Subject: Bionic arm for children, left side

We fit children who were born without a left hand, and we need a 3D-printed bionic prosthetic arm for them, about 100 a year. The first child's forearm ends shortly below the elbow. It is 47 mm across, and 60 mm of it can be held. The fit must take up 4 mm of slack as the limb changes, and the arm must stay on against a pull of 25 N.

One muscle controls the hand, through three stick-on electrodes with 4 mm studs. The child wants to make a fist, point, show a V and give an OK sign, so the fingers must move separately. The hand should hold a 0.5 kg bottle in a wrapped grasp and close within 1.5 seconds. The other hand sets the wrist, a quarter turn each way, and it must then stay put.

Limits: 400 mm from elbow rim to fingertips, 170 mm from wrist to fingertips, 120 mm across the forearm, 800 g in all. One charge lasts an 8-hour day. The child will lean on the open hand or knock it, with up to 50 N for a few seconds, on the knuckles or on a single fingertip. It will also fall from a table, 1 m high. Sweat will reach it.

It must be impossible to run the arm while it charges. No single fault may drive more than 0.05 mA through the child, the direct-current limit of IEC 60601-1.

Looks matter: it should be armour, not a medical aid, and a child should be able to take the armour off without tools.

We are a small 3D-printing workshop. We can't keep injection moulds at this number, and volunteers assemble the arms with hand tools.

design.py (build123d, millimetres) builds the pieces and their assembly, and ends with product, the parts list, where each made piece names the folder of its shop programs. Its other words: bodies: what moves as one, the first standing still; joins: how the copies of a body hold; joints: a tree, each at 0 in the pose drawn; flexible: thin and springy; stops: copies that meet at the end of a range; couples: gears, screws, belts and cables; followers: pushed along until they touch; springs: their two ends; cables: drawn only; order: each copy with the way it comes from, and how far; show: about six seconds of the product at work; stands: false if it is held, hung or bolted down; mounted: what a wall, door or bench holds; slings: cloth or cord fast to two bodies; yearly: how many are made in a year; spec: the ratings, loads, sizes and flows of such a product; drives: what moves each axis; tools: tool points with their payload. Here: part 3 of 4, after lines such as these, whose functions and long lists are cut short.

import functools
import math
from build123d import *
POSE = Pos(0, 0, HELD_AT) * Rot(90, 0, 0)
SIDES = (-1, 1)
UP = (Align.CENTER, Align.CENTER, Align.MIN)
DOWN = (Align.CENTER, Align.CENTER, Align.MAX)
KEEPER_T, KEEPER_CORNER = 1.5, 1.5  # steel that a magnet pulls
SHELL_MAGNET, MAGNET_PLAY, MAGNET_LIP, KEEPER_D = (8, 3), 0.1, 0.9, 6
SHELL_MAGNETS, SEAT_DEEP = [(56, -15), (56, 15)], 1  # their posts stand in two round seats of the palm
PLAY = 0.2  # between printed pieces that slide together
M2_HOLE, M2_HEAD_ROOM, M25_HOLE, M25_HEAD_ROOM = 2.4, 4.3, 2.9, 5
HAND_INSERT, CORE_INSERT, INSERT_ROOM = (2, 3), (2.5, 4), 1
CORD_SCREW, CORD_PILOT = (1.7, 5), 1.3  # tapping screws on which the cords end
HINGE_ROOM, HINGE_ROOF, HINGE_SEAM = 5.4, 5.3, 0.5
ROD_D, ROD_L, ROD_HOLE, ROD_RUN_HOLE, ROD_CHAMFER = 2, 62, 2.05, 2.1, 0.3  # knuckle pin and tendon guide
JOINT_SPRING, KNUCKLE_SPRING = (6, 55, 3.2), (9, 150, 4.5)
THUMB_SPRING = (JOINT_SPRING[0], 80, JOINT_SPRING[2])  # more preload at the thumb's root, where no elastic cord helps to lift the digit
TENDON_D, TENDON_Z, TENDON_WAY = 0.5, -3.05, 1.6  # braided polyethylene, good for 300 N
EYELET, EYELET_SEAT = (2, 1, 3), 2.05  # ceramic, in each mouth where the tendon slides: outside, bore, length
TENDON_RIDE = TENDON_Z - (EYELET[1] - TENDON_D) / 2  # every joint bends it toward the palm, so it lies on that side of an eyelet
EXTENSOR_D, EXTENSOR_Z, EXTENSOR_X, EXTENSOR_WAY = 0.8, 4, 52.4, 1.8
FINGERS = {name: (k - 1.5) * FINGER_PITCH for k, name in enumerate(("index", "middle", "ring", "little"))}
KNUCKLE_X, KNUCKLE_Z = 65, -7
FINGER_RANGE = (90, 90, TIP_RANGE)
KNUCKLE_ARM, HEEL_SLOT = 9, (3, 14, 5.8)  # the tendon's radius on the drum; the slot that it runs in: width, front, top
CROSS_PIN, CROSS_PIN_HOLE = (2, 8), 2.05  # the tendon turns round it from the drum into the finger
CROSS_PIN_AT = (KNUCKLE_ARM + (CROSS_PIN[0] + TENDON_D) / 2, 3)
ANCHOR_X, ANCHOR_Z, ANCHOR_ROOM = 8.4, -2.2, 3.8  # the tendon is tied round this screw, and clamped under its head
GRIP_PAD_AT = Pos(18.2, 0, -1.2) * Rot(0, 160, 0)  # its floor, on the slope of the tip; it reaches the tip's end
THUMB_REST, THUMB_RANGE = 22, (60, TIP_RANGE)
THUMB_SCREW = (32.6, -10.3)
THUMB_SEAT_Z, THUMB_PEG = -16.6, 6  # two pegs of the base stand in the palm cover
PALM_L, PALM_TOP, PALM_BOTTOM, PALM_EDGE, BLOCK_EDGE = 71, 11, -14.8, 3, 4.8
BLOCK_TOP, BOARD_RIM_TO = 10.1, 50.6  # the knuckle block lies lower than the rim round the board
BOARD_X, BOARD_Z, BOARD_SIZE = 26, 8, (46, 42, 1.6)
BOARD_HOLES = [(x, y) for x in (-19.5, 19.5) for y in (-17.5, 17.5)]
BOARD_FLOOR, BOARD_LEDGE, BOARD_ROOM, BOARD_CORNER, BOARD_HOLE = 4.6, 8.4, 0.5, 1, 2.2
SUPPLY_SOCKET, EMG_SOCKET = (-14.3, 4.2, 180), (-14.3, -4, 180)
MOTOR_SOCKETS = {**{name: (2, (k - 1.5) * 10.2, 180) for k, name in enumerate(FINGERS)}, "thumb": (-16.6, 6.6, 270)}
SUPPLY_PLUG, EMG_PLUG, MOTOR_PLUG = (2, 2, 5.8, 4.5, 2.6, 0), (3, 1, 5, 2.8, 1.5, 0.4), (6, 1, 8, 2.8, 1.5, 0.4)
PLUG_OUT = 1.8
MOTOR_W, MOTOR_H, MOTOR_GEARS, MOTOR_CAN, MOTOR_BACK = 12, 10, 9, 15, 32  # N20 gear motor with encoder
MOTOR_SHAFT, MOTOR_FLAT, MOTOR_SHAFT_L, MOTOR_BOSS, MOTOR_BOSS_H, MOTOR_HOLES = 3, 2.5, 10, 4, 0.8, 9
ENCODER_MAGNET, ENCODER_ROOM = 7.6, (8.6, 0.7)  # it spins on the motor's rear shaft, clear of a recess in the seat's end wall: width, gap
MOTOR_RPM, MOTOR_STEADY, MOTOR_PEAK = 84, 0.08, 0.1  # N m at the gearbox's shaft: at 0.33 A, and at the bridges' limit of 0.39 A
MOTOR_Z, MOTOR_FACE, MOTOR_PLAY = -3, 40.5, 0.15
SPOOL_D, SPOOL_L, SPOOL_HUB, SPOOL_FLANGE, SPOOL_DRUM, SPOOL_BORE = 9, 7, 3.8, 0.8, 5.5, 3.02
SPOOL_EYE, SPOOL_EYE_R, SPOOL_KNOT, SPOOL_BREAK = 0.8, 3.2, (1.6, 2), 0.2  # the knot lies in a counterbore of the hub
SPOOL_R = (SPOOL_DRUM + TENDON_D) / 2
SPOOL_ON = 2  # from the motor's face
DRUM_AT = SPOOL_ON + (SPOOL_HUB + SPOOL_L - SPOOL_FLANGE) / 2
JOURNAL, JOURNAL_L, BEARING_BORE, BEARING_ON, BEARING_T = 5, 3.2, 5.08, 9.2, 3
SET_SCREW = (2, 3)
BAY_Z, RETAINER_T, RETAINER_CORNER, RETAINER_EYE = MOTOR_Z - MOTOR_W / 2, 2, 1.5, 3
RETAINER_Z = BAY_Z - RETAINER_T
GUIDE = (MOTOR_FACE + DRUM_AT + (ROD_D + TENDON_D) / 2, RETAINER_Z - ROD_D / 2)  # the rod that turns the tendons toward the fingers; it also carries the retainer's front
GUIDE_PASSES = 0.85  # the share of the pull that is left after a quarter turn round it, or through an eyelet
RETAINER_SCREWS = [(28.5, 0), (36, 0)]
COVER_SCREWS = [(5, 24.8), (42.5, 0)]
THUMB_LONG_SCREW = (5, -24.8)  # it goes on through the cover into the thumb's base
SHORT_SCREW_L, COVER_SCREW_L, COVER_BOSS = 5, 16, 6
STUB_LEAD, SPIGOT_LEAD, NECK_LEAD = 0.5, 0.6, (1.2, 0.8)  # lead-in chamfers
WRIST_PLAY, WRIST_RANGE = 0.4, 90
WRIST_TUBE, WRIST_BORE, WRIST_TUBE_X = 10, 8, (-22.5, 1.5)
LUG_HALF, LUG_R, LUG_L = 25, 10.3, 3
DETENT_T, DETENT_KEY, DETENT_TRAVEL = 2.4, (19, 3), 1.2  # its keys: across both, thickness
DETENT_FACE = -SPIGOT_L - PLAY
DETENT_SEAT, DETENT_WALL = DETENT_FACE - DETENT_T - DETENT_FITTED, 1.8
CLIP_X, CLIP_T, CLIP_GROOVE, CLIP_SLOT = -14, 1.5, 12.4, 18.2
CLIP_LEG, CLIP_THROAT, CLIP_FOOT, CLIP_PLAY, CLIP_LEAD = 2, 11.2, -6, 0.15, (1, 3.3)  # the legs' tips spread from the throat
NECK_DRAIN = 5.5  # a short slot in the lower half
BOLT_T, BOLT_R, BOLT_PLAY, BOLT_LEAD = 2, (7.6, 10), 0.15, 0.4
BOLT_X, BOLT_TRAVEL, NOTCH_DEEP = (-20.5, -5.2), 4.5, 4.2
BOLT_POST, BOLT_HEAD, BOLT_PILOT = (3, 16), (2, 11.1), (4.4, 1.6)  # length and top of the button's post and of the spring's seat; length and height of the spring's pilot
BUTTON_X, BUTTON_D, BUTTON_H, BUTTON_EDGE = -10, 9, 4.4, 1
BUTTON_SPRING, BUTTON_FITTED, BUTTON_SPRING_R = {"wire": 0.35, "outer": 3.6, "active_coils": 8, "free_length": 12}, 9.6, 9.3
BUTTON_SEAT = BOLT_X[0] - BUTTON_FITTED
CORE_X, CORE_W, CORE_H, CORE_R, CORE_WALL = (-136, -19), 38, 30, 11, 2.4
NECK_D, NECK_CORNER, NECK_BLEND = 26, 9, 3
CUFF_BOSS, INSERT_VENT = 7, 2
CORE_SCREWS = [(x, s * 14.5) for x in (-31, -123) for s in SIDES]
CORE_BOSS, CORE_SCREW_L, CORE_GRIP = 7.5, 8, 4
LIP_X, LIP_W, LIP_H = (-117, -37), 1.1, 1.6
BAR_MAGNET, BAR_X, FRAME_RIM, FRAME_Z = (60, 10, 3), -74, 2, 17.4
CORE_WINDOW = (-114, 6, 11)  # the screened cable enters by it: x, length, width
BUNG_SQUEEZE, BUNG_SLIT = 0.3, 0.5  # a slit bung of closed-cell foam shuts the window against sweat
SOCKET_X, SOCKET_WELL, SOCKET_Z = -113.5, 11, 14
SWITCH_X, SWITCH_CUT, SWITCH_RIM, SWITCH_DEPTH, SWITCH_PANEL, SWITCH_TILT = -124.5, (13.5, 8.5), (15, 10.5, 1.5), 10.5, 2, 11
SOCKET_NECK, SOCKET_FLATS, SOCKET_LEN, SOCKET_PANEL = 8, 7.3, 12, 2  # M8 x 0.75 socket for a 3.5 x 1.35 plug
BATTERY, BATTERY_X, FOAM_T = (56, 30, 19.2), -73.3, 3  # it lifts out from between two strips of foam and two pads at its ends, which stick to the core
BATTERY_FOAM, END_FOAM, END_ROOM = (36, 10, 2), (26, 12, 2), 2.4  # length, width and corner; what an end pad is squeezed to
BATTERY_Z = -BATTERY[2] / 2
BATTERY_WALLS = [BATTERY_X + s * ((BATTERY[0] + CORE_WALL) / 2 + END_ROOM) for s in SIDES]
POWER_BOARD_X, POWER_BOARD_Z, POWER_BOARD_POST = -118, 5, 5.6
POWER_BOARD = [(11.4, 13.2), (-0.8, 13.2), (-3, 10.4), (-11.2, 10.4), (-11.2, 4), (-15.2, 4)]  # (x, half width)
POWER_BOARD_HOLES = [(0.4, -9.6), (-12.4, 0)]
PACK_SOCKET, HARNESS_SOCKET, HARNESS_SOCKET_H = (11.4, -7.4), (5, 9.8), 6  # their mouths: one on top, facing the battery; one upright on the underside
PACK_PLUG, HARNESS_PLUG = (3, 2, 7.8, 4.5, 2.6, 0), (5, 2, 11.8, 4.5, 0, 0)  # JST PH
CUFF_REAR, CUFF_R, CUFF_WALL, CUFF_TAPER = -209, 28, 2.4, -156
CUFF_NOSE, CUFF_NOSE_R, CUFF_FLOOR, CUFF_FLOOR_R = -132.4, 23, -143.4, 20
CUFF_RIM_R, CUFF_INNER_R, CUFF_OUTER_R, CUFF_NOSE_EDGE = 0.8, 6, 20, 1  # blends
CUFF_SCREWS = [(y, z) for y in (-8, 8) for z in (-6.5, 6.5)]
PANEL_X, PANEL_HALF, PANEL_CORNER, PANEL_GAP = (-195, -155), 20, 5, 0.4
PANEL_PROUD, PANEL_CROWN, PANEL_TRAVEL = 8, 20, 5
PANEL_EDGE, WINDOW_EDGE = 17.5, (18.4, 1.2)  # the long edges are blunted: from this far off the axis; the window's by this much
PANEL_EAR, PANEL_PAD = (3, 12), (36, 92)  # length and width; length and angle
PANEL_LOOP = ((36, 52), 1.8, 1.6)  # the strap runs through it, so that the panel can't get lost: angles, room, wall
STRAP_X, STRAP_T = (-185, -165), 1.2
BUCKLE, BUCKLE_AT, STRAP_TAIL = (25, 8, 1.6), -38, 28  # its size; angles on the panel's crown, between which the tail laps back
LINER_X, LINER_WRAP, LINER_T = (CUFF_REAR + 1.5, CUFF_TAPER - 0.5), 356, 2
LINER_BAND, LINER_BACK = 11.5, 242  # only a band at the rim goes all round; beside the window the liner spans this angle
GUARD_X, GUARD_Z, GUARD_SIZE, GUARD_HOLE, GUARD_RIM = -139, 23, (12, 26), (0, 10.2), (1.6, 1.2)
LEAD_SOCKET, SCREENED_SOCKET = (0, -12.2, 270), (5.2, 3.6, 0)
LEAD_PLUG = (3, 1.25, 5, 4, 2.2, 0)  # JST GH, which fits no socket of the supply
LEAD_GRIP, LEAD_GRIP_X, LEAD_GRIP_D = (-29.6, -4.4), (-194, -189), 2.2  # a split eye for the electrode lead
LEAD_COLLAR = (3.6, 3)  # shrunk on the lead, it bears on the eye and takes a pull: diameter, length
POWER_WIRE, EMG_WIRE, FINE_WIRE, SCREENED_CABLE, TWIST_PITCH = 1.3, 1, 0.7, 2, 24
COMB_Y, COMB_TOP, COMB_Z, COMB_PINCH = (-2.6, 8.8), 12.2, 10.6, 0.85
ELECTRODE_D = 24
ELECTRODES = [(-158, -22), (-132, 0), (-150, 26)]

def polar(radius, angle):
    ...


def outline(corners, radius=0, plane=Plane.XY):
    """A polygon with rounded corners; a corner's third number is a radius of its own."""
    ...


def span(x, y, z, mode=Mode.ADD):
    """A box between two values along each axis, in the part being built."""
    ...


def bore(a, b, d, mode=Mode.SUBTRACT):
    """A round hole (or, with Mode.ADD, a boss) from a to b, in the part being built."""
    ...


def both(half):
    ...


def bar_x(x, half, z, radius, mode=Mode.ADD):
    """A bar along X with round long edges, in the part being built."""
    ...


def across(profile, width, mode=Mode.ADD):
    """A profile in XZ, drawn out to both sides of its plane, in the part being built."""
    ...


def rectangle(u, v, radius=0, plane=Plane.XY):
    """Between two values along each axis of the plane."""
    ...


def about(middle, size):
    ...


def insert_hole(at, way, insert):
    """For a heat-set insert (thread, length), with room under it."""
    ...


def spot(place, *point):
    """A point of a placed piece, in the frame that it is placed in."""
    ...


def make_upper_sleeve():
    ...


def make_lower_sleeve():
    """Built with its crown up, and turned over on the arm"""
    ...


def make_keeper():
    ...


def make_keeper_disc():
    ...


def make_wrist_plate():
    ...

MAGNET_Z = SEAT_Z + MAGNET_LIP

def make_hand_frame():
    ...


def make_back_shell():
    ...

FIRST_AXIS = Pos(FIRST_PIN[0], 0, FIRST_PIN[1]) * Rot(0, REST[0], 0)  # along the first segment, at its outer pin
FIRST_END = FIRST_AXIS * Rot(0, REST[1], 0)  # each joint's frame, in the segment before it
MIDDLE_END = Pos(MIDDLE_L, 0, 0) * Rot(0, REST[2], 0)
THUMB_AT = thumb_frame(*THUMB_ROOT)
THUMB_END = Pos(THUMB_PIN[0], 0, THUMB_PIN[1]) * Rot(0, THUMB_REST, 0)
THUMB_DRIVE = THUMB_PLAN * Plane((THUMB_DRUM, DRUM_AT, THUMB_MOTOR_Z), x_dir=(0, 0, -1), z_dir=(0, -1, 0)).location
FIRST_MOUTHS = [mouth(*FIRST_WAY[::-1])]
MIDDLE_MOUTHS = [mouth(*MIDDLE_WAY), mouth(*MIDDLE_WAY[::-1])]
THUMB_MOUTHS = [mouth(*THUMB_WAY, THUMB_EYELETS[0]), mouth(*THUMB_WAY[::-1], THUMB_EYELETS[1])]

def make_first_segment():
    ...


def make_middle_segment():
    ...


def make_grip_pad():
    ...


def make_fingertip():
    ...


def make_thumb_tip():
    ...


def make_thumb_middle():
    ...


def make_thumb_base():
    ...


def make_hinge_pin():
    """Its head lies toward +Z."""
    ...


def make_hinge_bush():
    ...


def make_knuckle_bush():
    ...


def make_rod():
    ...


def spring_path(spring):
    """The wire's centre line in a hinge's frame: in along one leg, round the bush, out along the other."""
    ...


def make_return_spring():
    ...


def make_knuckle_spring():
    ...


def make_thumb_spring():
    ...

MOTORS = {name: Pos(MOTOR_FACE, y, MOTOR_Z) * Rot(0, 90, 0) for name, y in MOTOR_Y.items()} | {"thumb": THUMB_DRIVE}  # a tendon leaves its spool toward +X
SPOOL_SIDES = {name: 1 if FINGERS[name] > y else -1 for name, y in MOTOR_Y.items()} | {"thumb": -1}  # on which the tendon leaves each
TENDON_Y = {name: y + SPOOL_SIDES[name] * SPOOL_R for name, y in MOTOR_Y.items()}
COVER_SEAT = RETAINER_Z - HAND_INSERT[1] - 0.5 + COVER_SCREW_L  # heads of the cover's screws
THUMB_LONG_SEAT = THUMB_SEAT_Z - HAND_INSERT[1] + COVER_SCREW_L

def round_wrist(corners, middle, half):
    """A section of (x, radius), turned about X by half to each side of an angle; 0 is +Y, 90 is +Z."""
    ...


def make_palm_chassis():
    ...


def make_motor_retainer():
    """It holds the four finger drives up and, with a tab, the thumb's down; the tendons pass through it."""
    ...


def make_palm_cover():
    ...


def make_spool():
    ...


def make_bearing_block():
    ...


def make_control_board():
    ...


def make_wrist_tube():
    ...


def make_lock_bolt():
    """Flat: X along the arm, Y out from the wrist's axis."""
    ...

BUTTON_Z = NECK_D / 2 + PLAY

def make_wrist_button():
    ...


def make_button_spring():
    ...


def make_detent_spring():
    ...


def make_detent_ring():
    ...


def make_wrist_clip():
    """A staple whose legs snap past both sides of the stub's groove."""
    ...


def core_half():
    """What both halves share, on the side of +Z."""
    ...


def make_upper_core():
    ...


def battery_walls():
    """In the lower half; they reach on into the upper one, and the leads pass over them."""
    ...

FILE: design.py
def make_lower_core():
    """Built with its crown up, and turned over on the arm."""
    inner, wall = CORE_H / 2 - CORE_WALL, CORE_W / 2 - CORE_WALL
    with BuildPart() as core:
        add(core_half())
        for x, y in CORE_SCREWS:
            insert_hole((x, y, 0), (0, 0, 1), CORE_INSERT)
            bore((x, y, 0), (x, y, CORE_H), INSERT_VENT)
        for s in SIDES:
            span(LIP_X, (s * wall, s * (wall + LIP_W)), (-LIP_H, 0))
        add(battery_walls())
        for x, y in POWER_BOARD_HOLES:
            bore((POWER_BOARD_X + x, -y, -POWER_BOARD_Z), (POWER_BOARD_X + x, -y, inner), POWER_BOARD_POST, Mode.ADD)
            insert_hole((POWER_BOARD_X + x, -y, -POWER_BOARD_Z), (0, 0, 1), HAND_INSERT)
        span((CORE_X[0] + CORE_WALL, POWER_BOARD_X + POWER_BOARD_HOLES[1][0]), both(POWER_BOARD_POST / 3), (0, inner))  # ties the rear post to the wall
        nose = LUG_L - PLAY
        add(round_wrist([(-NECK_LEAD[0], LUG_R), (nose - STUB_LEAD, LUG_R), (nose, LUG_R + STUB_LEAD), (nose, NECK_D / 2 - STUB_LEAD), (nose - STUB_LEAD, NECK_D / 2), (-WRIST_PLAY, NECK_D / 2), (-NECK_LEAD[0], NECK_D / 2 - 1)], 90, LUG_HALF))  # the wrist's lug
        # The lock: the bolt's channel, the slot whose ends stop its post, and the spring's pocket
        channel_y, (post_rear, post_front) = both(BOLT_T / 2 + BOLT_PLAY), about(BUTTON_X, BOLT_POST[0])
        span((BOLT_X[0], BOLT_X[1] + PLAY), channel_y, (0, BOLT_R[1] + 2 * BOLT_PLAY), Mode.SUBTRACT)
        span((post_rear - BOLT_TRAVEL, post_front), channel_y, (0, NECK_D), Mode.SUBTRACT)
        span((BOLT_X[0], BOLT_X[0] + BOLT_HEAD[0] + 2 * PLAY), channel_y, (0, BOLT_HEAD[1] + PLAY), Mode.SUBTRACT)
        span((BUTTON_SEAT, BOLT_X[0] + PLAY), both(BUTTON_SPRING["outer"] / 2 + PLAY), (0, BOLT_HEAD[1] + PLAY), Mode.SUBTRACT)
        for half, deep in ((CLIP_SLOT / 2 + PLAY, -CLIP_FOOT), (NECK_DRAIN / 2, NECK_D)):
            span((CLIP_X - (CLIP_T + PLAY) / 2, CLIP_X + (CLIP_T + PLAY) / 2), both(half), (0, deep), Mode.SUBTRACT)
        span((SWITCH_X, BATTERY_WALLS[0]), both(SOCKET_WELL / 2 + 1), (SOCKET_Z - SOCKET_PANEL, inner))  # the socket's nut sits on it
        bore((SOCKET_X, 0, SOCKET_Z), (SOCKET_X, 0, CORE_H), SOCKET_WELL)
        with BuildSketch():
            with Locations((SOCKET_X, 0)):
                Circle((SOCKET_NECK + PLAY) / 2)
                Rectangle(CORE_W, SOCKET_FLATS + PLAY, mode=Mode.INTERSECT)
        extrude(amount=CORE_H, mode=Mode.SUBTRACT)
        for half_x, half_y, z in ((SWITCH_CUT[1] / 2, SWITCH_CUT[0] / 2, CORE_H), (SWITCH_CUT[1] / 2, SWITCH_CUT[0] / 2 + 1.5, CORE_H / 2 - SWITCH_PANEL)):
            span((SWITCH_X - half_x, SWITCH_X + half_x), both(half_y), (CORE_H / 2 - SWITCH_DEPTH - 1, z), Mode.SUBTRACT)
    return core.part


def foam_pad(sizes):
    with BuildPart() as foam:
        with BuildSketch():
            RectangleRounded(*sizes)
        extrude(amount=FOAM_T)
    return foam.part


def make_battery_foam():
    return foam_pad(BATTERY_FOAM)


def make_end_foam():
    return foam_pad(END_FOAM)


def make_window_bung():
    _, long, wide = CORE_WINDOW
    with BuildPart() as bung:
        with BuildSketch():
            RectangleRounded(long + 2 * BUNG_SQUEEZE, wide + 2 * BUNG_SQUEEZE, 2 * BUNG_SQUEEZE)
            Circle(COMB_PINCH * SCREENED_CABLE / 2, mode=Mode.SUBTRACT)
            Rectangle(long, BUNG_SLIT, align=(Align.MAX, Align.CENTER), mode=Mode.SUBTRACT)
        extrude(amount=FOAM_T)
    return bung.part


def guard_board_outline():
    x, y = (v / 2 for v in GUARD_SIZE)
    return [(x, -y), (x, y), (-x, y), (-x, -y)]


def make_electrode_board():
    with BuildPart() as board:
        extrude(outline(guard_board_outline(), BOARD_CORNER), amount=BOARD_SIZE[2], dir=(0, 0, 1))
        with Locations(GUARD_HOLE):
            Hole(BOARD_HOLE / 2)
    return board.part


def power_board_outline():
    return POWER_BOARD + [(x, -y) for x, y in POWER_BOARD[::-1]]


def make_power_board():
    with BuildPart() as board:
        extrude(outline(power_board_outline(), BOARD_CORNER), amount=BOARD_SIZE[2], dir=(0, 0, 1))
        with Locations(*POWER_BOARD_HOLES):
            Hole(BOARD_HOLE / 2)
    return board.part


def cuff_window(smaller, z=0, wider=0):
    """The plan of the panel's window, at that height."""
    (rear, front), half = PANEL_X, PANEL_HALF - smaller + wider
    return rectangle((rear + smaller, front - smaller), both(half), PANEL_CORNER - smaller, Plane.XY.offset(z))

def make_cuff():
    bore_r, rear = CUFF_R - CUFF_WALL, CORE_X[0]
    profile = [(CUFF_FLOOR, 0, 0), (CUFF_FLOOR, CUFF_FLOOR_R, 0), (CUFF_TAPER + 4, bore_r, CUFF_INNER_R), (CUFF_REAR, bore_r, CUFF_RIM_R),
               (CUFF_REAR, CUFF_R, CUFF_RIM_R), (CUFF_TAPER + 6, CUFF_R, CUFF_OUTER_R), (CUFF_NOSE, CUFF_NOSE_R, CUFF_NOSE_EDGE), (CUFF_NOSE, 0, 0)]
    with BuildPart() as cuff:
        revolve(outline(profile), Axis.X)
        bar_x((rear, CUFF_NOSE), CORE_W / 2 + PLAY, both(CORE_H / 2 + PLAY), CORE_R + PLAY, Mode.SUBTRACT)
        for y, z in CUFF_SCREWS:
            bore((rear, y, z), (rear - CORE_GRIP, y, z), M25_HOLE)
            bore((rear - CORE_GRIP, y, z), (CUFF_FLOOR, y, z), M25_HEAD_ROOM)
        for window in (cuff_window(0), cuff_window(0, -WINDOW_EDGE[0], WINDOW_EDGE[1])):
            extrude(window, amount=CUFF_R + 1, dir=(0, 0, -1), mode=Mode.SUBTRACT)
        (long, wide), (rim, high) = GUARD_SIZE, GUARD_RIM  # the seat of the electrodes' board
        span((CUFF_FLOOR, CUFF_NOSE), both(wide / 2 + PLAY + rim), (CORE_H / 2 + 1, GUARD_Z + high))
        span((GUARD_X - long / 2 - PLAY, CUFF_NOSE), both(wide / 2 + PLAY), (GUARD_Z, CUFF_R), Mode.SUBTRACT)
        insert_hole((GUARD_X + GUARD_HOLE[0], GUARD_HOLE[1], GUARD_Z), (0, 0, -1), HAND_INSERT)
        y, z = LEAD_GRIP
        bore(*((x, y, z) for x in LEAD_GRIP_X), LEAD_GRIP_D + 2.4, Mode.ADD)
        bore(*((x, y, z) for x in LEAD_GRIP_X), LEAD_GRIP_D)
        span(LEAD_GRIP_X, (y, y - 3), (z - EMG_WIRE / 2, z + EMG_WIRE / 2), Mode.SUBTRACT)
    return cuff.part


PANEL_AXIS = CUFF_R + PANEL_PROUD - PANEL_CROWN  # of its crown


def crown_band(x, radii, angles, mode=Mode.ADD):
    """A piece of a ring about the axis of the panel's crown, in the part being built; the angles run from +Z toward -Y."""
    section = rectangle(x, radii, plane=Plane(Pos(0, 0, PANEL_AXIS) * Rot(90 + angles[0], 0, 0)))
    revolve(section, Axis((0, 0, PANEL_AXIS), (1, 0, 0)), angles[1] - angles[0], mode=mode)


def make_cuff_panel():
    """Built with its crown up, and turned over on the arm."""
    (rear, front), (ear, wide), (angles, room, wall) = PANEL_X, PANEL_EAR, PANEL_LOOP
    ends, slot_x = (rear - ear, front + ear), (STRAP_X[0] - 1, STRAP_X[1] + 1)
    with BuildPart() as panel:
        extrude(cuff_window(PANEL_GAP, PANEL_EDGE), amount=CUFF_R, dir=(0, 0, 1))
        span(ends, both(wide / 2), (CUFF_R + PANEL_TRAVEL, PANEL_EDGE + CUFF_R))
        bore(*((x, 0, PANEL_AXIS) for x in ends), 2 * PANEL_CROWN, Mode.INTERSECT)
        bore(*((x, 0, 0) for x in ends), 2 * (CUFF_R - CUFF_WALL))
        crown_band((slot_x[0] - 2 * wall, slot_x[1] + 2 * wall), (PANEL_CROWN - 1, PANEL_CROWN + room + wall), angles)
        crown_band(slot_x, (PANEL_CROWN, PANEL_CROWN + room), angles, Mode.SUBTRACT)
    return panel.part


def rolled_foam(wide, start, wrap):
    """A strip of the liner's foam, rolled up about Y from that angle past the origin, in the part being built."""
    axis = Axis((0, 0, CUFF_R - CUFF_WALL), (0, -1, 0))
    revolve(rectangle((0, wide), (0, LINER_T), plane=Plane.YZ).rotate(axis, start), axis, wrap)


def make_cuff_liner():
    with BuildPart() as liner:
        rolled_foam(LINER_BAND, 0, LINER_WRAP)
        rolled_foam(LINER_X[1] - LINER_X[0], (LINER_WRAP - LINER_BACK) / 2, LINER_BACK)
    return liner.part


def make_panel_pad():
    with BuildPart() as pad:
        rolled_foam(PANEL_PAD[0], 0, PANEL_PAD[1])
    return pad.part


def make_cuff_pad():
    with BuildPart() as pad:
        Cylinder(CUFF_FLOOR_R - 0.5, FOAM_T, align=UP)
        with Locations(*[(z, y) for y, z in CUFF_SCREWS]):  # the cuff's screws come out through it
            Hole(M25_HEAD_ROOM / 2)
    return pad.part


# ---- Bought parts


def make_motor():
    end = -MOTOR_GEARS - MOTOR_CAN
    with BuildPart() as motor:
        for z in ((-1.5, 0), (-MOTOR_GEARS, 1 - MOTOR_GEARS)):  # the gearbox's plates
            span(both(MOTOR_W / 2), both(MOTOR_H / 2), z)
        with Locations(*[(s * (MOTOR_W / 2 - 1.1), s * (1.1 - MOTOR_H / 2), -0.5) for s in SIDES]):
            Cylinder(1, MOTOR_GEARS - 1, align=DOWN)
        with Locations((-1.8, -1.8, 0.8 - MOTOR_GEARS)):
            Cylinder(2.9, 3.2, align=UP)  # a middle gear
        Cylinder(MOTOR_BOSS / 2, MOTOR_BOSS_H, align=UP)
        Cylinder(MOTOR_SHAFT / 2 + 0.03, 4, mode=Mode.SUBTRACT)
        with GridLocations(MOTOR_HOLES, 0, 2, 1):
            Cylinder(0.8, 4, mode=Mode.SUBTRACT)
        with BuildSketch(Plane.XY.offset(-MOTOR_GEARS)):
            Circle(MOTOR_W / 2)
            Rectangle(MOTOR_W + 1, MOTOR_H, mode=Mode.INTERSECT)
        extrude(amount=-MOTOR_CAN)
        with Locations((0, 0, end)):
            Cylinder(2.5, 1, align=DOWN)
            with GridLocations(8, 0, 2, 1):
                Box(0.4, 1.8, 3, align=DOWN)  # terminals
        with Locations((0, 0, end - 2)):  # the encoder's board, and its magnet on the rear shaft
            Box(MOTOR_W, MOTOR_H, 1, align=DOWN)
            Cylinder(0.5, 4, align=DOWN)
        with Locations((0, 0, -MOTOR_BACK)):
            Cylinder(ENCODER_MAGNET / 2, 3, align=UP)
    return motor.part


def make_motor_shaft():
    with BuildPart() as shaft:
        bore((0, 0, -4.5), (0, 0, MOTOR_SHAFT_L), MOTOR_SHAFT, Mode.ADD)
        span(both(MOTOR_SHAFT), (MOTOR_FLAT - MOTOR_SHAFT / 2, MOTOR_SHAFT), (MOTOR_BOSS_H + 0.2, MOTOR_SHAFT_L), Mode.SUBTRACT)
        with BuildSketch(Plane.XY.offset(-4.5)):
            Circle(3.3)
            with PolarLocations(3.5, 22):
                Rectangle(0.9, 0.5)  # teeth of the last gear
        extrude(amount=2.8)
    return shaft.part


SWITCH_TABS = (-4.5, 0, 4.5)
SOCKET_TAGS = (0, -2.6, 2.6)  # centre pin, sleeve, switch


def make_switch():
    (long, wide), rim = SWITCH_CUT, SWITCH_RIM[2]
    with BuildPart() as housing:
        Box(*SWITCH_RIM, align=UP)
        fillet(housing.edges().filter_by(Axis.Z), 1)
        chamfer(housing.faces().sort_by(Axis.Z)[-1].edges(), 0.5)
        Box(long - 0.3, wide - 0.3, SWITCH_DEPTH, align=DOWN)
        for s in SIDES:  # snap wedges
            end = long / 2 - 0.2
            across(outline([(s * end, 0.4 - SWITCH_PANEL), (s * (end + 0.75), -SWITCH_PANEL - 0.2), (s * end, -SWITCH_DEPTH * 0.65)], plane=Plane.XZ), wide * 0.44)
        span(both(long / 2 - 1.15), both(wide / 2 - 0.85), (-4, rim), Mode.SUBTRACT)
        bore((0, 0.4 - wide / 2, rim / 2), (0, wide / 2 - 0.4, rim / 2), 1.3)
        with Locations(*[(x, 0, -SWITCH_DEPTH) for x in SWITCH_TABS]):
            Box(0.8, 2.8, 6, align=DOWN)
    return housing.part


def make_switch_rocker():
    """About its pivot, level."""
    r, top = SWITCH_CUT[0] / 2 - 1.3, SWITCH_RIM[2] / 2 + 0.3
    end = top + r * math.tan(math.radians(SWITCH_TILT))
    with BuildPart() as rocker:
        with BuildSketch(Plane.XZ):
            Circle(r)
            Polygon((0, top), (-r, end), (-r, -2), (r, -2), (r, end), align=None, mode=Mode.INTERSECT)
        extrude(amount=SWITCH_CUT[1] / 2 - 1, both=True)
        Cylinder(0.6, SWITCH_CUT[1] - 0.9, rotation=(90, 0, 0))
    return rocker.part


def make_socket():
    with BuildPart() as socket:
        Cylinder(SOCKET_NECK / 2, SOCKET_LEN, align=DOWN)
        Box(SOCKET_NECK, SOCKET_FLATS, 2 * SOCKET_LEN, mode=Mode.INTERSECT)
        Cylinder(5.1, 1.5, align=UP)
        chamfer(socket.edges().group_by(Axis.Z)[-1], 0.5)
        bore((0, 0, 1.5), (0, 0, -7.5), 3.9)
        bore((0, 0, 0.5), (0, 0, -7.5), 1.3, Mode.ADD)
        with Locations(*[(0, y, -SOCKET_LEN) for y in SOCKET_TAGS]):
            Box(1.6, 0.3, 5, align=DOWN)
    return socket.part


def make_socket_nut():
    with BuildPart() as nut:
        with BuildSketch():
            RegularPolygon(5, 6, major_radius=False, rotation=30)
            Circle(SOCKET_NECK / 2, mode=Mode.SUBTRACT)
        extrude(amount=-2)
    return nut.part


def make_battery():
    with BuildPart() as pack:
        Box(*BATTERY, align=UP)
        fillet(pack.edges().filter_by(Axis.X), 3)
    return pack.part


def make_plug(ways, pitch, wide, high, axis, nose):
    """It stands on the board and out of its socket toward +X."""
    with BuildPart() as plug:
        span((0.1, PLUG_OUT), both(wide / 2), (axis - high / 2, axis + high / 2))
        span((-nose, 0.1), both(ways * pitch / 2 + 0.2), (axis - 0.6 * pitch, axis + 0.6 * pitch))
        with Locations((PLUG_OUT, 0, axis)):
            with GridLocations(0, pitch, 1, ways):
                Box(2, 0.75 * pitch, 0.45 * high, mode=Mode.SUBTRACT)
    return plug.part


def make_cap_screw(d, length):
    head, key = {2: (3.8, 1.5), 2.5: (4.5, 2)}[d]
    with BuildPart() as screw:
        Cylinder(head / 2, d, align=UP)
        Cylinder(d / 2, length, align=DOWN)
        chamfer(screw.edges().group_by(Axis.Z)[0] + screw.edges().group_by(Axis.Z)[-1], d / 10)
        with BuildSketch(Plane.XY.offset(d)):
            RegularPolygon(key / 2, 6, major_radius=False)
        extrude(amount=-0.55 * d, mode=Mode.SUBTRACT)
    return screw.part


def make_set_screw():
    d, length = SET_SCREW
    with BuildPart() as screw:
        Cylinder(d / 2, length, align=DOWN)
        chamfer(screw.edges().group_by(Axis.Z)[0], 0.24)
        with BuildSketch():
            RegularPolygon(0.45, 6, major_radius=False)
        extrude(amount=-1.2, mode=Mode.SUBTRACT)
    return screw.part


def make_cord_screw():
    d, length = CORD_SCREW
    with BuildPart() as screw:
        revolve(outline([(0, -length), (0.15, -length), (d / 2, 0.8 * d - length), (d / 2, 0), (1.6, 0), (1.6, 0.8), (1.1, 1.4), (0, 1.4)], plane=Plane.XZ))
        with Locations((0, 0, 1.4)):
            for angle in (0, 90):
                Box(1.8, 0.4, 0.8, rotation=(0, 0, angle), align=DOWN, mode=Mode.SUBTRACT)
    return screw.part


def make_eyelet():
    outside, inside, long = EYELET
    with BuildPart() as eyelet:
        Cylinder(outside / 2, long, align=UP)
        Hole(inside / 2)
        fillet([e for e in eyelet.edges().filter_by(GeomType.CIRCLE) if e.radius < outside / 3], 0.4)
    return eyelet.part


def make_cross_pin():
    with BuildPart() as pin:
        Cylinder(CROSS_PIN[0] / 2, CROSS_PIN[1], align=UP)
        chamfer(pin.edges().filter_by(GeomType.CIRCLE), 0.2)
    return pin.part


def make_insert(d, length):
    with BuildPart() as insert:
        Cylinder((d + 1) / 2, length, align=DOWN)
        Hole(d / 2)
    return insert.part


def make_magnet(d, high):
    with BuildPart() as magnet:
        Cylinder(d / 2, high, align=UP)
        chamfer(magnet.edges().filter_by(GeomType.CIRCLE), 0.15)
    return magnet.part


def make_bar_magnet():
    with BuildPart() as magnet:
        Box(*BAR_MAGNET, align=DOWN)
        chamfer(magnet.edges().filter_by(Axis.Z), 0.4)
    return magnet.part


def make_strap():
    """Round the cuff and over the panel's crown, which is up, through its buckle and back."""
    turn = math.degrees(math.acos((CUFF_R - PANEL_CROWN) / PANEL_AXIS))  # where it leaves the cuff
    with BuildPart() as strap:
        for grow, mode in ((STRAP_T, Mode.ADD), (0, Mode.SUBTRACT)):
            with BuildSketch(Plane.YZ.offset(STRAP_X[0])):
                with BuildLine():
                    cuff, crown = CenterArc((0, 0), CUFF_R + grow, 90 + turn, 360 - 2 * turn), CenterArc((0, PANEL_AXIS), PANEL_CROWN + grow, 90 - turn, 2 * turn)
                    Line(cuff @ 1, crown @ 0)
                    Line(crown @ 1, cuff @ 0)
                make_face()
            extrude(amount=STRAP_X[1] - STRAP_X[0], mode=mode)
        crown_band(STRAP_X, (PANEL_CROWN + STRAP_T / 2, PANEL_CROWN + 2 * STRAP_T), (BUCKLE_AT, STRAP_TAIL))
        long, wide, thick = BUCKLE
        with BuildSketch(Pos(sum(STRAP_X) / 2, 0, PANEL_AXIS) * Rot(BUCKLE_AT, 0, 0) * Pos(0, 0, PANEL_CROWN + STRAP_T / 2)):
            RectangleRounded(long, wide, thick)
            Rectangle(long - 2 * thick, wide - 2 * thick, mode=Mode.SUBTRACT)
        extrude(amount=thick)
    return strap.part


def make_lead_collar():
    with BuildPart() as collar:
        Cylinder(LEAD_COLLAR[0] / 2, LEAD_COLLAR[1], align=UP)
        Hole(LEAD_GRIP_D / 2)
    return collar.part


def make_electrode():
    """A gel pad with its 4 mm stud."""
    with BuildPart() as pad:
        Cylinder(ELECTRODE_D / 2, 1, align=UP)
        Cylinder(2, 4, align=UP)
    return pad.part


def make_electrode_snap():
    with BuildPart() as snap:
        Cylinder(6, 5, align=UP)
        fillet(snap.edges().group_by(Axis.Z)[-1], 2)
        bore((0, 0, 2.5), (-12, 0, 2.5), 3.6, Mode.ADD)
        bore((0, 0, 0), (0, 0, 3), 4)
    return snap.part


# ---- Where the copies lie, in the arm's frame

OVER, ALONG_X = Rot(180, 0, 0), Rot(0, 90, 0)
DIGITS = [*FINGERS, "thumb"]
FIRSTS = [Pos(KNUCKLE_X, y, KNUCKLE_Z) for y in FINGERS.values()]
MIDDLES = [place * FIRST_END for place in FIRSTS]
TIPS = [*(place * MIDDLE_END for place in MIDDLES), THUMB_AT * THUMB_END]
PINS = [*(place * Rot(90, 0, 0) for place in MIDDLES + TIPS[:4]), *(place * Rot(-90, 0, 0) for place in (THUMB_AT, TIPS[4]))]
HINGES = [*MIDDLES, *TIPS]
KNUCKLE_BUSHES = [place * Rot(-90, 0, 0) for place in FIRSTS]
EYELETS = [*(place * end for first, middle in zip(FIRSTS, MIDDLES) for place, ends in ((first, FIRST_MOUTHS), (middle, MIDDLE_MOUTHS)) for end in ends), *(THUMB_AT * end for end in THUMB_MOUTHS)]
CASES = [place * Rot(0, 0, 90 * (digit == "thumb")) for digit, place in MOTORS.items()]
SPOOLS = [place * Pos(0, 0, SPOOL_ON) for place in MOTORS.values()]
POWER_BOARD_AT = Pos(POWER_BOARD_X, 0, POWER_BOARD_Z)
PACK_AT = POWER_BOARD_AT * Pos(*PACK_SOCKET, BOARD_SIZE[2])
HARNESS_AT = POWER_BOARD_AT * Pos(*HARNESS_SOCKET, -HARNESS_SOCKET_H) * Rot(0, 0, 90) * ALONG_X
GUARD_AT = Pos(GUARD_X, 0, GUARD_Z)
LEAD_AT, SCREENED_AT = (GUARD_AT * Pos(x, y, BOARD_SIZE[2]) * Rot(0, 0, facing) for x, y, facing in (LEAD_SOCKET, SCREENED_SOCKET))
LINER_AT, PANEL_PAD_AT = (Rot(start, 0, 0) * Pos(x, 0, CUFF_WALL - CUFF_R) * Rot(0, 0, -90) for x, start in ((LINER_X[0], LINER_WRAP / 2 - 180), ((sum(PANEL_X) - PANEL_PAD[0]) / 2, PANEL_PAD[1] / 2)))
END_FOAMS = [Pos(BATTERY_X, 0, 0) * Rot(0, 0, turn) * Plane.YZ.offset(BATTERY[0] / 2 + END_ROOM - FOAM_T).location for turn in (0, 180)]
BOARD_AT = Pos(BOARD_X, 0, BOARD_Z)
SUPPLY_AT, EMG_AT = (BOARD_AT * Pos(x, y, BOARD_SIZE[2]) * Rot(0, 0, facing) for x, y, facing in (SUPPLY_SOCKET, EMG_SOCKET))
MOTOR_PLUGS = [BOARD_AT * Pos(x, y, 0) * Rot(0, 0, facing) * OVER for x, y, facing in MOTOR_SOCKETS.values()]
SWITCH_AT = Pos(SWITCH_X, 0, -CORE_H / 2) * OVER * Rot(0, 0, 90)
ROCKER_AT = SWITCH_AT * Pos(0, 0, SWITCH_RIM[2] / 2)
SOCKET_AT = Pos(SOCKET_X, 0, -SOCKET_Z) * OVER
ELECTRODES_AT = [Pos(x, y, 0) for x, y in ELECTRODES]  # these in the frame of the room

if __name__ == "__main__":
    first, middle, fingertip, grip_pad = make_first_segment(), make_middle_segment(), make_fingertip(), make_grip_pad()
    pin, rod, spring, knuckle_spring = make_hinge_pin(), make_rod(), make_return_spring(), make_knuckle_spring()
    hinge_bush, knuckle_bush, eyelet, cross_pin = make_hinge_bush(), make_knuckle_bush(), make_eyelet(), make_cross_pin()
    spool, bearing_block, battery_foam, end_foam = make_spool(), make_bearing_block(), make_battery_foam(), make_end_foam()
    motor, shaft, set_screw, cord_screw = make_motor(), make_motor_shaft(), make_set_screw(), make_cord_screw()
    short_screw, long_screw, core_screw = make_cap_screw(2, SHORT_SCREW_L), make_cap_screw(2, COVER_SCREW_L), make_cap_screw(2.5, CORE_SCREW_L)
    hand_insert, core_insert = make_insert(*HAND_INSERT), make_insert(*CORE_INSERT)
    shell_magnet, keeper_disc, bar_magnet, keeper = make_magnet(*SHELL_MAGNET), make_keeper_disc(), make_bar_magnet(), make_keeper()
    electrode, snap, motor_plug, emg_plug = make_electrode(), make_electrode_snap(), make_plug(*MOTOR_PLUG), make_plug(*EMG_PLUG)
    assembly = Compound(children=[
        POSE * make_cuff(),  # Cuff-1
        POSE * LINER_AT * make_cuff_liner(),  # Cuff liner-1
        POSE * Pos(CUFF_FLOOR - FOAM_T, 0, 0) * ALONG_X * make_cuff_pad(),  # Cuff pad-1
        POSE * OVER * make_cuff_panel(),  # Cuff panel-1
        POSE * PANEL_PAD_AT * make_panel_pad(),  # Panel pad-1
        POSE * OVER * make_strap(),  # Cuff strap-1
        POSE * Pos(LEAD_GRIP_X[1], *LEAD_GRIP) * ALONG_X * make_lead_collar(),  # Lead collar-1
        POSE * make_upper_core(),  # Upper core-1
        POSE * OVER * make_lower_core(),  # Lower core-1
        *[POSE * Pos(x, y, 0) * core_insert for x, y in CORE_SCREWS],  # Core insert
        *[POSE * Pos(CORE_X[0], y, z) * Rot(0, -90, 0) * core_insert for y, z in CUFF_SCREWS],  # Core insert
        *[POSE * Pos(x, y, CORE_GRIP) * core_screw for x, y in CORE_SCREWS],  # Core screw
        *[POSE * Pos(CORE_X[0] - CORE_GRIP, y, z) * Rot(0, -90, 0) * core_screw for y, z in CUFF_SCREWS],  # Core screw
        *[POSE * Pos(BATTERY_X, 0, z) * battery_foam for z in (BATTERY_Z - FOAM_T, -BATTERY_Z)],  # Battery foam
        *[POSE * place * end_foam for place in END_FOAMS],  # End foam
        POSE * Pos(BATTERY_X, 0, BATTERY_Z) * make_battery(),  # Battery-1
        POSE * SWITCH_AT * make_switch(),  # Power switch-1
        POSE * ROCKER_AT * Rot(0, -SWITCH_TILT, 0) * make_switch_rocker(),  # Power switch rocker-1
        POSE * SOCKET_AT * make_socket(),  # Charging socket-1
        POSE * SOCKET_AT * Pos(0, 0, -SOCKET_PANEL) * make_socket_nut(),  # Socket nut-1
        POSE * POWER_BOARD_AT * make_power_board(),  # Power board-1
        POSE * PACK_AT * make_plug(*PACK_PLUG),  # Battery plug-1
        POSE * HARNESS_AT * make_plug(*HARNESS_PLUG),  # Harness plug-1
        POSE * Pos(CORE_WINDOW[0], 0, CORE_H / 2 - FOAM_T) * make_window_bung(),  # Window bung-1
        POSE * GUARD_AT * make_electrode_board(),  # Electrode board-1
        POSE * LEAD_AT * make_plug(*LEAD_PLUG),  # Lead plug-1
        *[POSE * turn * Pos(BAR_X, 0, FRAME_Z) * bar_magnet for turn in (Pos(), OVER)],  # Bar magnet
        *[POSE * turn * Pos(BAR_X, 0, FRAME_Z) * keeper for turn in (Pos(), OVER)],  # Keeper
        POSE * make_upper_sleeve(),  # Upper sleeve-1
        POSE * OVER * make_lower_sleeve(),  # Lower sleeve-1
        POSE * Pos(CLIP_X - CLIP_T / 2, 0, 0) * Plane.YZ.location * make_wrist_clip(),  # Wrist clip-1
        POSE * Pos(WRIST_TUBE_X[0], 0, 0) * ALONG_X * make_wrist_tube(),  # Wrist tube-1
        POSE * Pos(0, -BOLT_T / 2, 0) * Rot(-90, 0, 0) * make_lock_bolt(),  # Lock bolt-1
        POSE * Pos(BUTTON_X, 0, -BUTTON_Z) * OVER * make_wrist_button(),  # Wrist button-1
        POSE * Pos(BUTTON_SEAT, 0, -BUTTON_SPRING_R) * ALONG_X * make_button_spring(),  # Button spring-1
        POSE * make_detent_ring(),  # Detent ring-1
        POSE * Pos(DETENT_SEAT, 0, 0) * ALONG_X * make_detent_spring(),  # Detent spring-1
        POSE * make_palm_chassis(),  # Palm chassis-1
        POSE * Pos(0, 0, RETAINER_Z) * make_motor_retainer(),  # Motor retainer-1
        POSE * make_palm_cover(),  # Palm cover-1
        POSE * BOARD_AT * make_control_board(),  # Control board-1
        POSE * SUPPLY_AT * make_plug(*SUPPLY_PLUG),  # Supply plug-1
        *[POSE * place * emg_plug for place in (EMG_AT, SCREENED_AT)],  # Electrode plug
        *[POSE * place * motor_plug for place in MOTOR_PLUGS],  # Motor plug
        *[POSE * place * motor for place in CASES],  # Gear motor
        *[POSE * place * shaft for place in MOTORS.values()],  # Motor shaft
        *[POSE * place * spool for place in SPOOLS],  # Spool
        *[POSE * place * Pos(0, 0, BEARING_ON + MOTOR_PLAY) * bearing_block for place in CASES],  # Bearing block
        *[POSE * place * Pos(0, MOTOR_FLAT - MOTOR_SHAFT / 2 + SET_SCREW[1], SPOOL_HUB / 2) * Rot(-90, 0, 0) * set_screw for place in SPOOLS],  # Set screw
        *[POSE * Pos(x, 0, z) * Rot(90, 0, 0) * rod for x, z in ((KNUCKLE_X, KNUCKLE_Z), GUIDE)],  # Rod
        *[POSE * BOARD_AT * Pos(x, y, 0) * hand_insert for x, y in BOARD_HOLES],  # Hand insert
        *[POSE * Pos(x, y, BAY_Z) * OVER * hand_insert for x, y in RETAINER_SCREWS],  # Hand insert
        *[POSE * Pos(x, y, RETAINER_Z) * hand_insert for x, y in COVER_SCREWS],  # Hand insert
        *[POSE * Pos(x, y, THUMB_SEAT_Z) * hand_insert for x, y in (THUMB_LONG_SCREW, THUMB_SCREW)],  # Hand insert
        *[POSE * POWER_BOARD_AT * Pos(x, y, 0) * hand_insert for x, y in POWER_BOARD_HOLES],  # Hand insert
        POSE * GUARD_AT * Pos(*GUARD_HOLE, 0) * hand_insert,  # Hand insert-13
        *[POSE * BOARD_AT * Pos(x, y, BOARD_SIZE[2]) * short_screw for x, y in BOARD_HOLES],  # Short screw
        *[POSE * Pos(x, y, RETAINER_Z) * OVER * short_screw for x, y in RETAINER_SCREWS],  # Short screw
        POSE * Pos(*THUMB_SCREW, PALM_BOTTOM - PLAY) * short_screw,  # Short screw-7
        *[POSE * POWER_BOARD_AT * Pos(x, y, BOARD_SIZE[2]) * short_screw for x, y in POWER_BOARD_HOLES],  # Short screw
        POSE * GUARD_AT * Pos(*GUARD_HOLE, BOARD_SIZE[2]) * short_screw,  # Short screw-10
        *[POSE * Pos(x, y, COVER_SEAT) * long_screw for x, y in COVER_SCREWS],  # Long screw
        POSE * Pos(*THUMB_LONG_SCREW, THUMB_LONG_SEAT) * long_screw,  # Long screw-3
        *[POSE * place * first for place in FIRSTS],  # First finger segment
        *[POSE * place * middle for place in MIDDLES],  # Middle finger segment
        *[POSE * place * fingertip for place in TIPS[:4]],  # Fingertip
        POSE * make_thumb_base(),  # Thumb base-1
        POSE * THUMB_AT * make_thumb_middle(),  # Thumb middle-1
        POSE * TIPS[4] * make_thumb_tip(),  # Thumb tip-1
        *[POSE * place * GRIP_PAD_AT * grip_pad for place in TIPS],  # Grip pad
        *[POSE * place * pin for place in PINS],  # Hinge pin
        *[POSE * place * hinge_bush for place in PINS],  # Hinge bush
        *[POSE * place * spring for place in HINGES],  # Return spring
        POSE * THUMB_AT * make_thumb_spring(),  # Thumb spring-1
        *[POSE * place * knuckle_bush for place in KNUCKLE_BUSHES],  # Knuckle bush
        *[POSE * place * knuckle_spring for place in FIRSTS],  # Knuckle spring
        *[POSE * place * Pos(CROSS_PIN_AT[0], -CROSS_PIN[1] / 2, CROSS_PIN_AT[1]) * Rot(-90, 0, 0) * cross_pin for place in FIRSTS],  # Cross pin
        *[POSE * place * eyelet for place in EYELETS],  # Eyelet
        *[POSE * place * Pos(ANCHOR_X, 0, ANCHOR_Z - TENDON_D) * OVER * cord_screw for place in TIPS],  # Cord screw
        *[POSE * Pos(EXTENSOR_X, y, BLOCK_TOP + EXTENSOR_D) * cord_screw for y in FINGERS.values()],  # Cord screw
        POSE * make_back_shell(),  # Back shell-1
        POSE * make_hand_frame(),  # Hand frame-1
        POSE * make_wrist_plate(),  # Wrist plate-1
        *[POSE * Pos(x, y, MAGNET_Z) * shell_magnet for x, y in SHELL_MAGNETS],  # Shell magnet
        *[POSE * Pos(x, y, MAGNET_Z - KEEPER_T) * keeper_disc for x, y in SHELL_MAGNETS],  # Keeper disc
        *[place * electrode for place in ELECTRODES_AT],  # Electrode
        *[place * Pos(0, 0, 1) * snap for place in ELECTRODES_AT],  # Electrode snap
    ])


# ---- The product


def at(point):
    """A point of the arm's frame, in the room."""
    return [round(v, 3) for v in spot(POSE, *point)]


def way(direction, place=Pos()):
    """A direction of a placed piece, in the room."""
    return [round(v, 4) for v in spot(POSE * place, *direction) - spot(POSE * place, 0, 0, 0)]


def copies(piece, *numbers):
    return [f"{piece}-{n}" for n in numbers]


def put(names, direction=None, travel=20, place=Pos()):
    step = {"put": [names] if isinstance(names, str) else names}
    return step | {"from": way(direction, place), "travel": travel} if direction else step


def cable(d, finish, *runs):
    """Each run is a body and the points that the cable passes in it; an Axis also gives its direction there."""
    stops = [(body, p) for body, *points in runs for p in points]
    places = [p.position if isinstance(p, Axis) else Vector(p) for _, p in stops]
    legs = [(b - a).normalized() for a, b in zip(places, places[1:])]
    ways = [legs[0], *((a + b).normalized() for a, b in zip(legs, legs[1:])), legs[-1]]
    return {"d": d, "finish": finish, "through": [[body, at(place), way(p.direction if isinstance(p, Axis) else w)] for (body, p), place, w in zip(stops, places, ways)]}


def wrap(place, radius, angle, sense):
    """Where a cord that runs round the Y of that frame passes this angle; sense 1 is from X toward Z."""
    (x, z), (dx, dz) = polar(radius, angle), polar(1, angle + 90 * sense)
    return Axis((x, 0, z), (dx, 0, dz)).located(place)


def pull(angle):
    """The tendon that a joint takes up when it bends so far."""
    open_ = 2 * math.atan2(HINGE_ROOM, -TENDON_RIDE)
    return 2 * math.hypot(HINGE_ROOM, TENDON_RIDE) * (math.sin(open_ / 2) - math.sin((open_ - math.radians(angle)) / 2))


X, Y, Z, BACK_X, BACK_Y, BACK_Z = (1, 0, 0), (0, 1, 0), (0, 0, 1), (-1, 0, 0), (0, -1, 0), (0, 0, -1)
bodies = {"forearm": [], "rocker": ["Power switch rocker-1"], "cuff panel": ["Cuff panel-1", "Panel pad-1"], "wrist button": ["Wrist button-1", "Lock bolt-1"], "detent ring": ["Detent ring-1"], "hand": [
    *copies("Gear motor", 1, 2, 3, 4, 5), *copies("Bearing block", 1, 2, 3, 4, 5), *copies("Rod", 1, 2), *copies("Hand insert", *range(1, 11)), *copies("Short screw", *range(1, 8)), *copies("Long screw", 1, 2, 3),
    *copies("Cord screw", 6, 7, 8, 9), *copies("Shell magnet", 1, 2), *copies("Keeper disc", 1, 2),
    "Palm chassis-1", "Motor retainer-1", "Palm cover-1", "Control board-1", "Thumb base-1", "Back shell-1", "Hand frame-1", "Wrist plate-1", "Wrist tube-1",
    "Supply plug-1", "Electrode plug-1", *copies("Motor plug", 1, 2, 3, 4, 5)]}
joints = [
    {"name": "wrist", "type": "hinge", "on": "forearm", "moves": "hand", "at": at((0, 0, 0)), "axis": way(X), "range": both(WRIST_RANGE), "after": {"wrist lock": -BOLT_TRAVEL}, "holds_by": ["Lock bolt-1", "Palm chassis-1"]},
    {"name": "wrist detent", "type": "slide", "on": "forearm", "moves": "detent ring", "at": at((DETENT_FACE, 0, 0)), "axis": way(X), "range": [-DETENT_TRAVEL, 0]},
    {"name": "wrist lock", "type": "slide", "on": "forearm", "moves": "wrist button", "at": at((BUTTON_X, 0, -BUTTON_SPRING_R)), "axis": way(X), "range": [-BOLT_TRAVEL, 0]},
    {"name": "cuff panel", "type": "slide", "on": "forearm", "moves": "cuff panel", "at": at((sum(PANEL_X) / 2, 0, -CUFF_R)), "axis": way(Z), "range": [0, PANEL_TRAVEL], "holds_by": ["Cuff strap-1", "Cuff panel-1"]},
    {"name": "power", "type": "hinge", "on": "forearm", "moves": "rocker", "at": at(ROCKER_AT.position), "axis": way(Y, ROCKER_AT), "range": [0, 2 * SWITCH_TILT], "holds_by": ["Power switch rocker-1", "Power switch-1"]},
]
springs = [
    {"copy": "Button spring-1", "from": ["forearm", at((BUTTON_SEAT, 0, -BUTTON_SPRING_R))], "to": ["wrist button", at((BOLT_X[0], 0, -BUTTON_SPRING_R))]},
    {"copy": "Detent spring-1", "from": ["forearm", at((DETENT_SEAT, 0, 0))], "to": ["detent ring", at((DETENT_FACE - DETENT_T, 0, 0))]},
]
couples, drives, cords, joins, digit_steps = [], [], [], [], {}


def thumb_reach(angle):
    """The thumb's tendon, from its spool to the first eyelet, with the root bent so far."""
    return (spot(THUMB_AT * Rot(0, angle, 0) * THUMB_MOUTHS[0], 0, 0, 0) - spot(THUMB_DRIVE, 0, -SPOOL_R, DRUM_AT)).length

# One tendon bends all joints of a digit. Its arm is 9 at a knuckle and 3.3 to 6 at the outer joints, so the knuckle leads, and the outer joints
# then wrap what they meet. The couples give only the ratios of the whole strokes, and the cords' knots aren't drawn
# Unpowered, the gearbox's friction (0.04 N m or more) keeps 0.14 N m there, so the controller turns a motor off once its encoder stands still.
for n, digit in enumerate(DIGITS, 1):
    # Each link: (joint, body, piece, its frame, range, the number of its pin and bush)
    side = SPOOL_SIDES[digit]
    tendon = [["hand", Axis((0, side * SPOOL_R, DRUM_AT), X).located(MOTORS[digit])]]
    if digit == "thumb":
        links = [("thumb root", "thumb middle", "Thumb middle-1", THUMB_AT, THUMB_RANGE[0], 9), ("thumb tip joint", "thumb tip", "Thumb tip-1", TIPS[4], THUMB_RANGE[1], 10)]
        eyelets, first_pull = [(13, 14), ()], thumb_reach(0) - thumb_reach(THUMB_RANGE[0])
        tendon += [["thumb middle", *(spot(EYELETS[k], 0, 0, z) for k, along in ((12, (0, EYELET[2])), (13, (EYELET[2], 0))) for z in along)]]
    else:
        links = [(f"{digit} knuckle", f"{digit} first", f"First finger segment-{n}", FIRSTS[n - 1], FINGER_RANGE[0], None),
                 (f"{digit} middle joint", f"{digit} middle", f"Middle finger segment-{n}", MIDDLES[n - 1], FINGER_RANGE[1], n),
                 (f"{digit} tip joint", f"{digit} tip", f"Fingertip-{n}", TIPS[n - 1], FINGER_RANGE[2], n + 4)]
        eyelets, first_pull = [(3 * n - 2,), (3 * n - 1, 3 * n), ()], KNUCKLE_ARM * math.radians(FINGER_RANGE[0])
        y, first, bend = FINGERS[digit], FIRSTS[n - 1], (ROD_D + TENDON_D) / 2
        tendon[0] += [*(wrap(Pos(GUIDE[0], TENDON_Y[digit], GUIDE[1]), bend, angle, 1) for angle in (180, 260)), wrap(first, KNUCKLE_ARM, -100, 1)]
        tendon += [[f"{digit} first", wrap(first, KNUCKLE_ARM, 0, 1), *(wrap(first * Pos(CROSS_PIN_AT[0], 0, CROSS_PIN_AT[1]), bend, angle, -1) for angle in (180, 84)), spot(MIDDLES[n - 1], -HINGE_ROOM, 0, TENDON_RIDE)],
                   [f"{digit} middle", spot(MIDDLES[n - 1], HINGE_ROOM, 0, TENDON_RIDE), spot(TIPS[n - 1], -HINGE_ROOM, 0, TENDON_RIDE)]]
        top = BLOCK_TOP + EXTENSOR_D / 2
        cords.append(cable(EXTENSOR_D, "light grey fabric", ["hand", (EXTENSOR_X + CORD_SCREW[0] / 2, y, top), (PALM_L - 5, y, top), (PALM_L - 1.5, y, top)],
                           [f"{digit} first", *(spot(first * FIRST_AXIS, x, 0, EXTENSOR_Z + up) for x, up in ((-29, 2), (-26.5, 0), (-22, 0), (-HINGE_ROOM, 0)))]))
    root, parent, steps = links[0], "hand", []
    for (joint, body, piece, place, travel, number), own in zip(links, eyelets):
        bodies[body] = [piece, *copies("Eyelet", *own)]
        joins += [[eyelet_copy, piece, "glue"] for eyelet_copy in copies("Eyelet", *own)]
        joints.append({"name": joint, "type": "hinge", "on": parent, "moves": body, "at": at(place.position), "axis": way(Y, place), "range": [0, travel]})
        fitted = [put(piece), *(put(f"Eyelet-{k}", BACK_Z, 4, EYELETS[k - 1]) for k in own)]
        if number is None:
            coil, bush, sizes, bush_at = f"Knuckle spring-{n}", f"Knuckle bush-{n}", KNUCKLE_SPRING, KNUCKLE_BUSHES[n - 1]
            fitted.append(put(f"Cross pin-{n}", Y, 12))
            bodies[body].append(f"Cross pin-{n}")
            joins.append([f"Cross pin-{n}", piece, "glue"])
            pinned = []
        else:
            coil, sizes = ("Thumb spring-1", THUMB_SPRING) if parent == "hand" else (f"Return spring-{HINGES.index(place) + 1}", JOINT_SPRING)
            bush, bush_at = f"Hinge bush-{number}", PINS[number - 1]
            pinned = [put(f"Hinge pin-{number}", Z, 16, bush_at)]
        # A spring is laid into its tongue unloaded and the bush is pressed through it; only then does the fork come on
        tongue, fork = ((body, piece), (parent, "Thumb base-1")) if parent == "hand" else ((parent, previous), (body, piece))
        sprung = [put(coil, BACK_X if parent == "hand" else X, 15, place), put(bush, BACK_Z, 14, bush_at)]
        steps += [{"group": body, "steps": fitted + sprung}] if parent == "hand" else [*sprung, {"group": body, "steps": fitted}]
        steps += [put(f"@{body}", X, 15, place), *pinned]
        bodies[parent].append(coil)
        bodies[tongue[0]].append(bush)
        joins.append([bush, tongue[1], "press"])
        springs.append({"copy": coil, "from": [parent, at(spot(place, *spring_path(sizes) @ 0))], "to": [body, at(spot(place, *spring_path(sizes) @ 1))]})
        if pinned:
            bodies[fork[0]].append(f"Hinge pin-{number}")
            joins.append([f"Hinge pin-{number}", fork[1], "press"])
        if parent != "hand":
            couples.append({"follows": joint, "drive": root[0], "ratio": travel / root[4], "cable": True})
        parent, previous = body, piece
    bodies[body] += [f"Grip pad-{n}", f"Cord screw-{n}"]
    joins.append([f"Grip pad-{n}", piece, "snap"])
    digit_steps[digit] = steps + [put(f"Grip pad-{n}", Z, 6, place * GRIP_PAD_AT), put(f"Cord screw-{n}", BACK_Z, 10, place)]
    tendon.append([body, spot(place, HINGE_ROOM, 0, TENDON_RIDE), *(spot(place, ANCHOR_X - x, 0, ANCHOR_Z - z) for x, z in ((2.1, TENDON_D), (CORD_SCREW[0] / 2, TENDON_D / 2)))])
    wound = [spot(MOTORS[digit], *polar(SPOOL_R, side * (90 + a)), DRUM_AT - a * TENDON_D / 360) for a in range(630 - 90 * side - 45, 0, -45)]  # more than a turn stays on, open
    knot = [spot(SPOOLS[n - 1], 0, -SPOOL_EYE_R, z) for z in (SPOOL_KNOT[1], SPOOL_HUB)]
    cords.append(cable(TENDON_D, "white plastic", [f"{digit} spool", *knot, *wound], *tendon))
    ratio = math.degrees((first_pull + sum(pull(link[4]) for link in links[1:])) / SPOOL_R) / root[4]
    lever = GUIDE_PASSES * first_pull / math.radians(root[4]) / SPOOL_R  # the tendon's mean arm at the first joint, over the spool's
    bodies[f"{digit} spool"] = [f"Motor shaft-{n}", f"Spool-{n}", f"Set screw-{n}"]
    joints.append({"name": f"{digit} spool", "type": "hinge", "on": "hand", "moves": f"{digit} spool", "at": at(SPOOLS[n - 1].position), "axis": way(Z, SPOOLS[n - 1])})
    couples.append({"follows": f"{digit} spool", "drive": root[0], "ratio": round(side * ratio, 2), "cable": True})
    drives.append({"joint": root[0], "by": [f"Gear motor-{n}", f"Motor shaft-{n}"], "rated": round(MOTOR_STEADY * lever, 2), "peak": round(MOTOR_PEAK * lever, 2), "speed": round(6 * MOTOR_RPM / ratio)})

# The inserts are melted in, the electrodes snap on, the foam is held by its tape, and the strap is glued by its buckle's end
for host, how, guests in (
    ("Lower core-1", "press", copies("Core insert", 1, 2, 3, 4, 5, 7) + copies("Hand insert", 11, 12)), ("Upper core-1", "press", copies("Core insert", 6, 8)),
    ("Palm chassis-1", "press", copies("Hand insert", *range(1, 7))), ("Palm cover-1", "press", copies("Hand insert", 7, 8)), ("Thumb base-1", "press", copies("Hand insert", 9, 10)),
    ("Cuff-1", "glue", ["Cuff liner-1", "Cuff pad-1", "Cuff strap-1"]), ("Cuff-1", "press", ["Hand insert-13"]), ("Cuff panel-1", "glue", ["Panel pad-1"]), ("Lock bolt-1", "glue", ["Wrist button-1"]),
    ("Lower core-1", "glue", ["Battery foam-1", *copies("End foam", 1, 2)]), ("Upper core-1", "glue", ["Battery foam-2"]), ("Upper core-1", "press", ["Window bung-1"]), ("Lower core-1", "snap", ["Power switch-1"]),
    ("Upper core-1", "glue", ["Bar magnet-1"]), ("Lower core-1", "glue", ["Bar magnet-2"]), ("Upper sleeve-1", "glue", ["Keeper-1"]), ("Lower sleeve-1", "glue", ["Keeper-2"]),
    ("Lower sleeve-1", "snap", ["Upper sleeve-1"]), ("Palm chassis-1", "snap", ["Back shell-1"]),
    ("Palm chassis-1", "glue", [*copies("Keeper disc", 1, 2), "Wrist tube-1"]), ("Back shell-1", "glue", [*copies("Shell magnet", 1, 2), "Hand frame-1", "Wrist plate-1"]),
):
    joins += [[guest, host, how] for guest in guests]
joins += [[f"{keeper_name}-{n}", f"{magnet}-{n}", "magnet"] for keeper_name, magnet in (("Keeper", "Bar magnet"), ("Keeper disc", "Shell magnet")) for n in (1, 2)]
joins += [[f"Electrode snap-{n}", f"Electrode-{n}", "press"] for n in (1, 2, 3)]


def twisted(path, phase):
    """One wire of the electrode lead, wound round a smooth line through these points."""
    line = Edge.make_spline([Vector(p) for p in path])
    steps = 4 * round(line.length / TWIST_PITCH)
    points = []
    for k in range(steps + 1):
        out, up = polar(0.6 * EMG_WIRE, phase + 90 * k)
        beside = (line % (k / steps)).cross(Vector(Z)).normalized()
        points.append(line @ (k / steps) + beside * out + beside.cross(line % (k / steps)) * up)
    return points


def plug_way(place, plug, pin=0):
    """Where a wire ends in its plug; pin counts from the middle."""
    return spot(place, PLUG_OUT - 1, -pin * plug[1], plug[4])
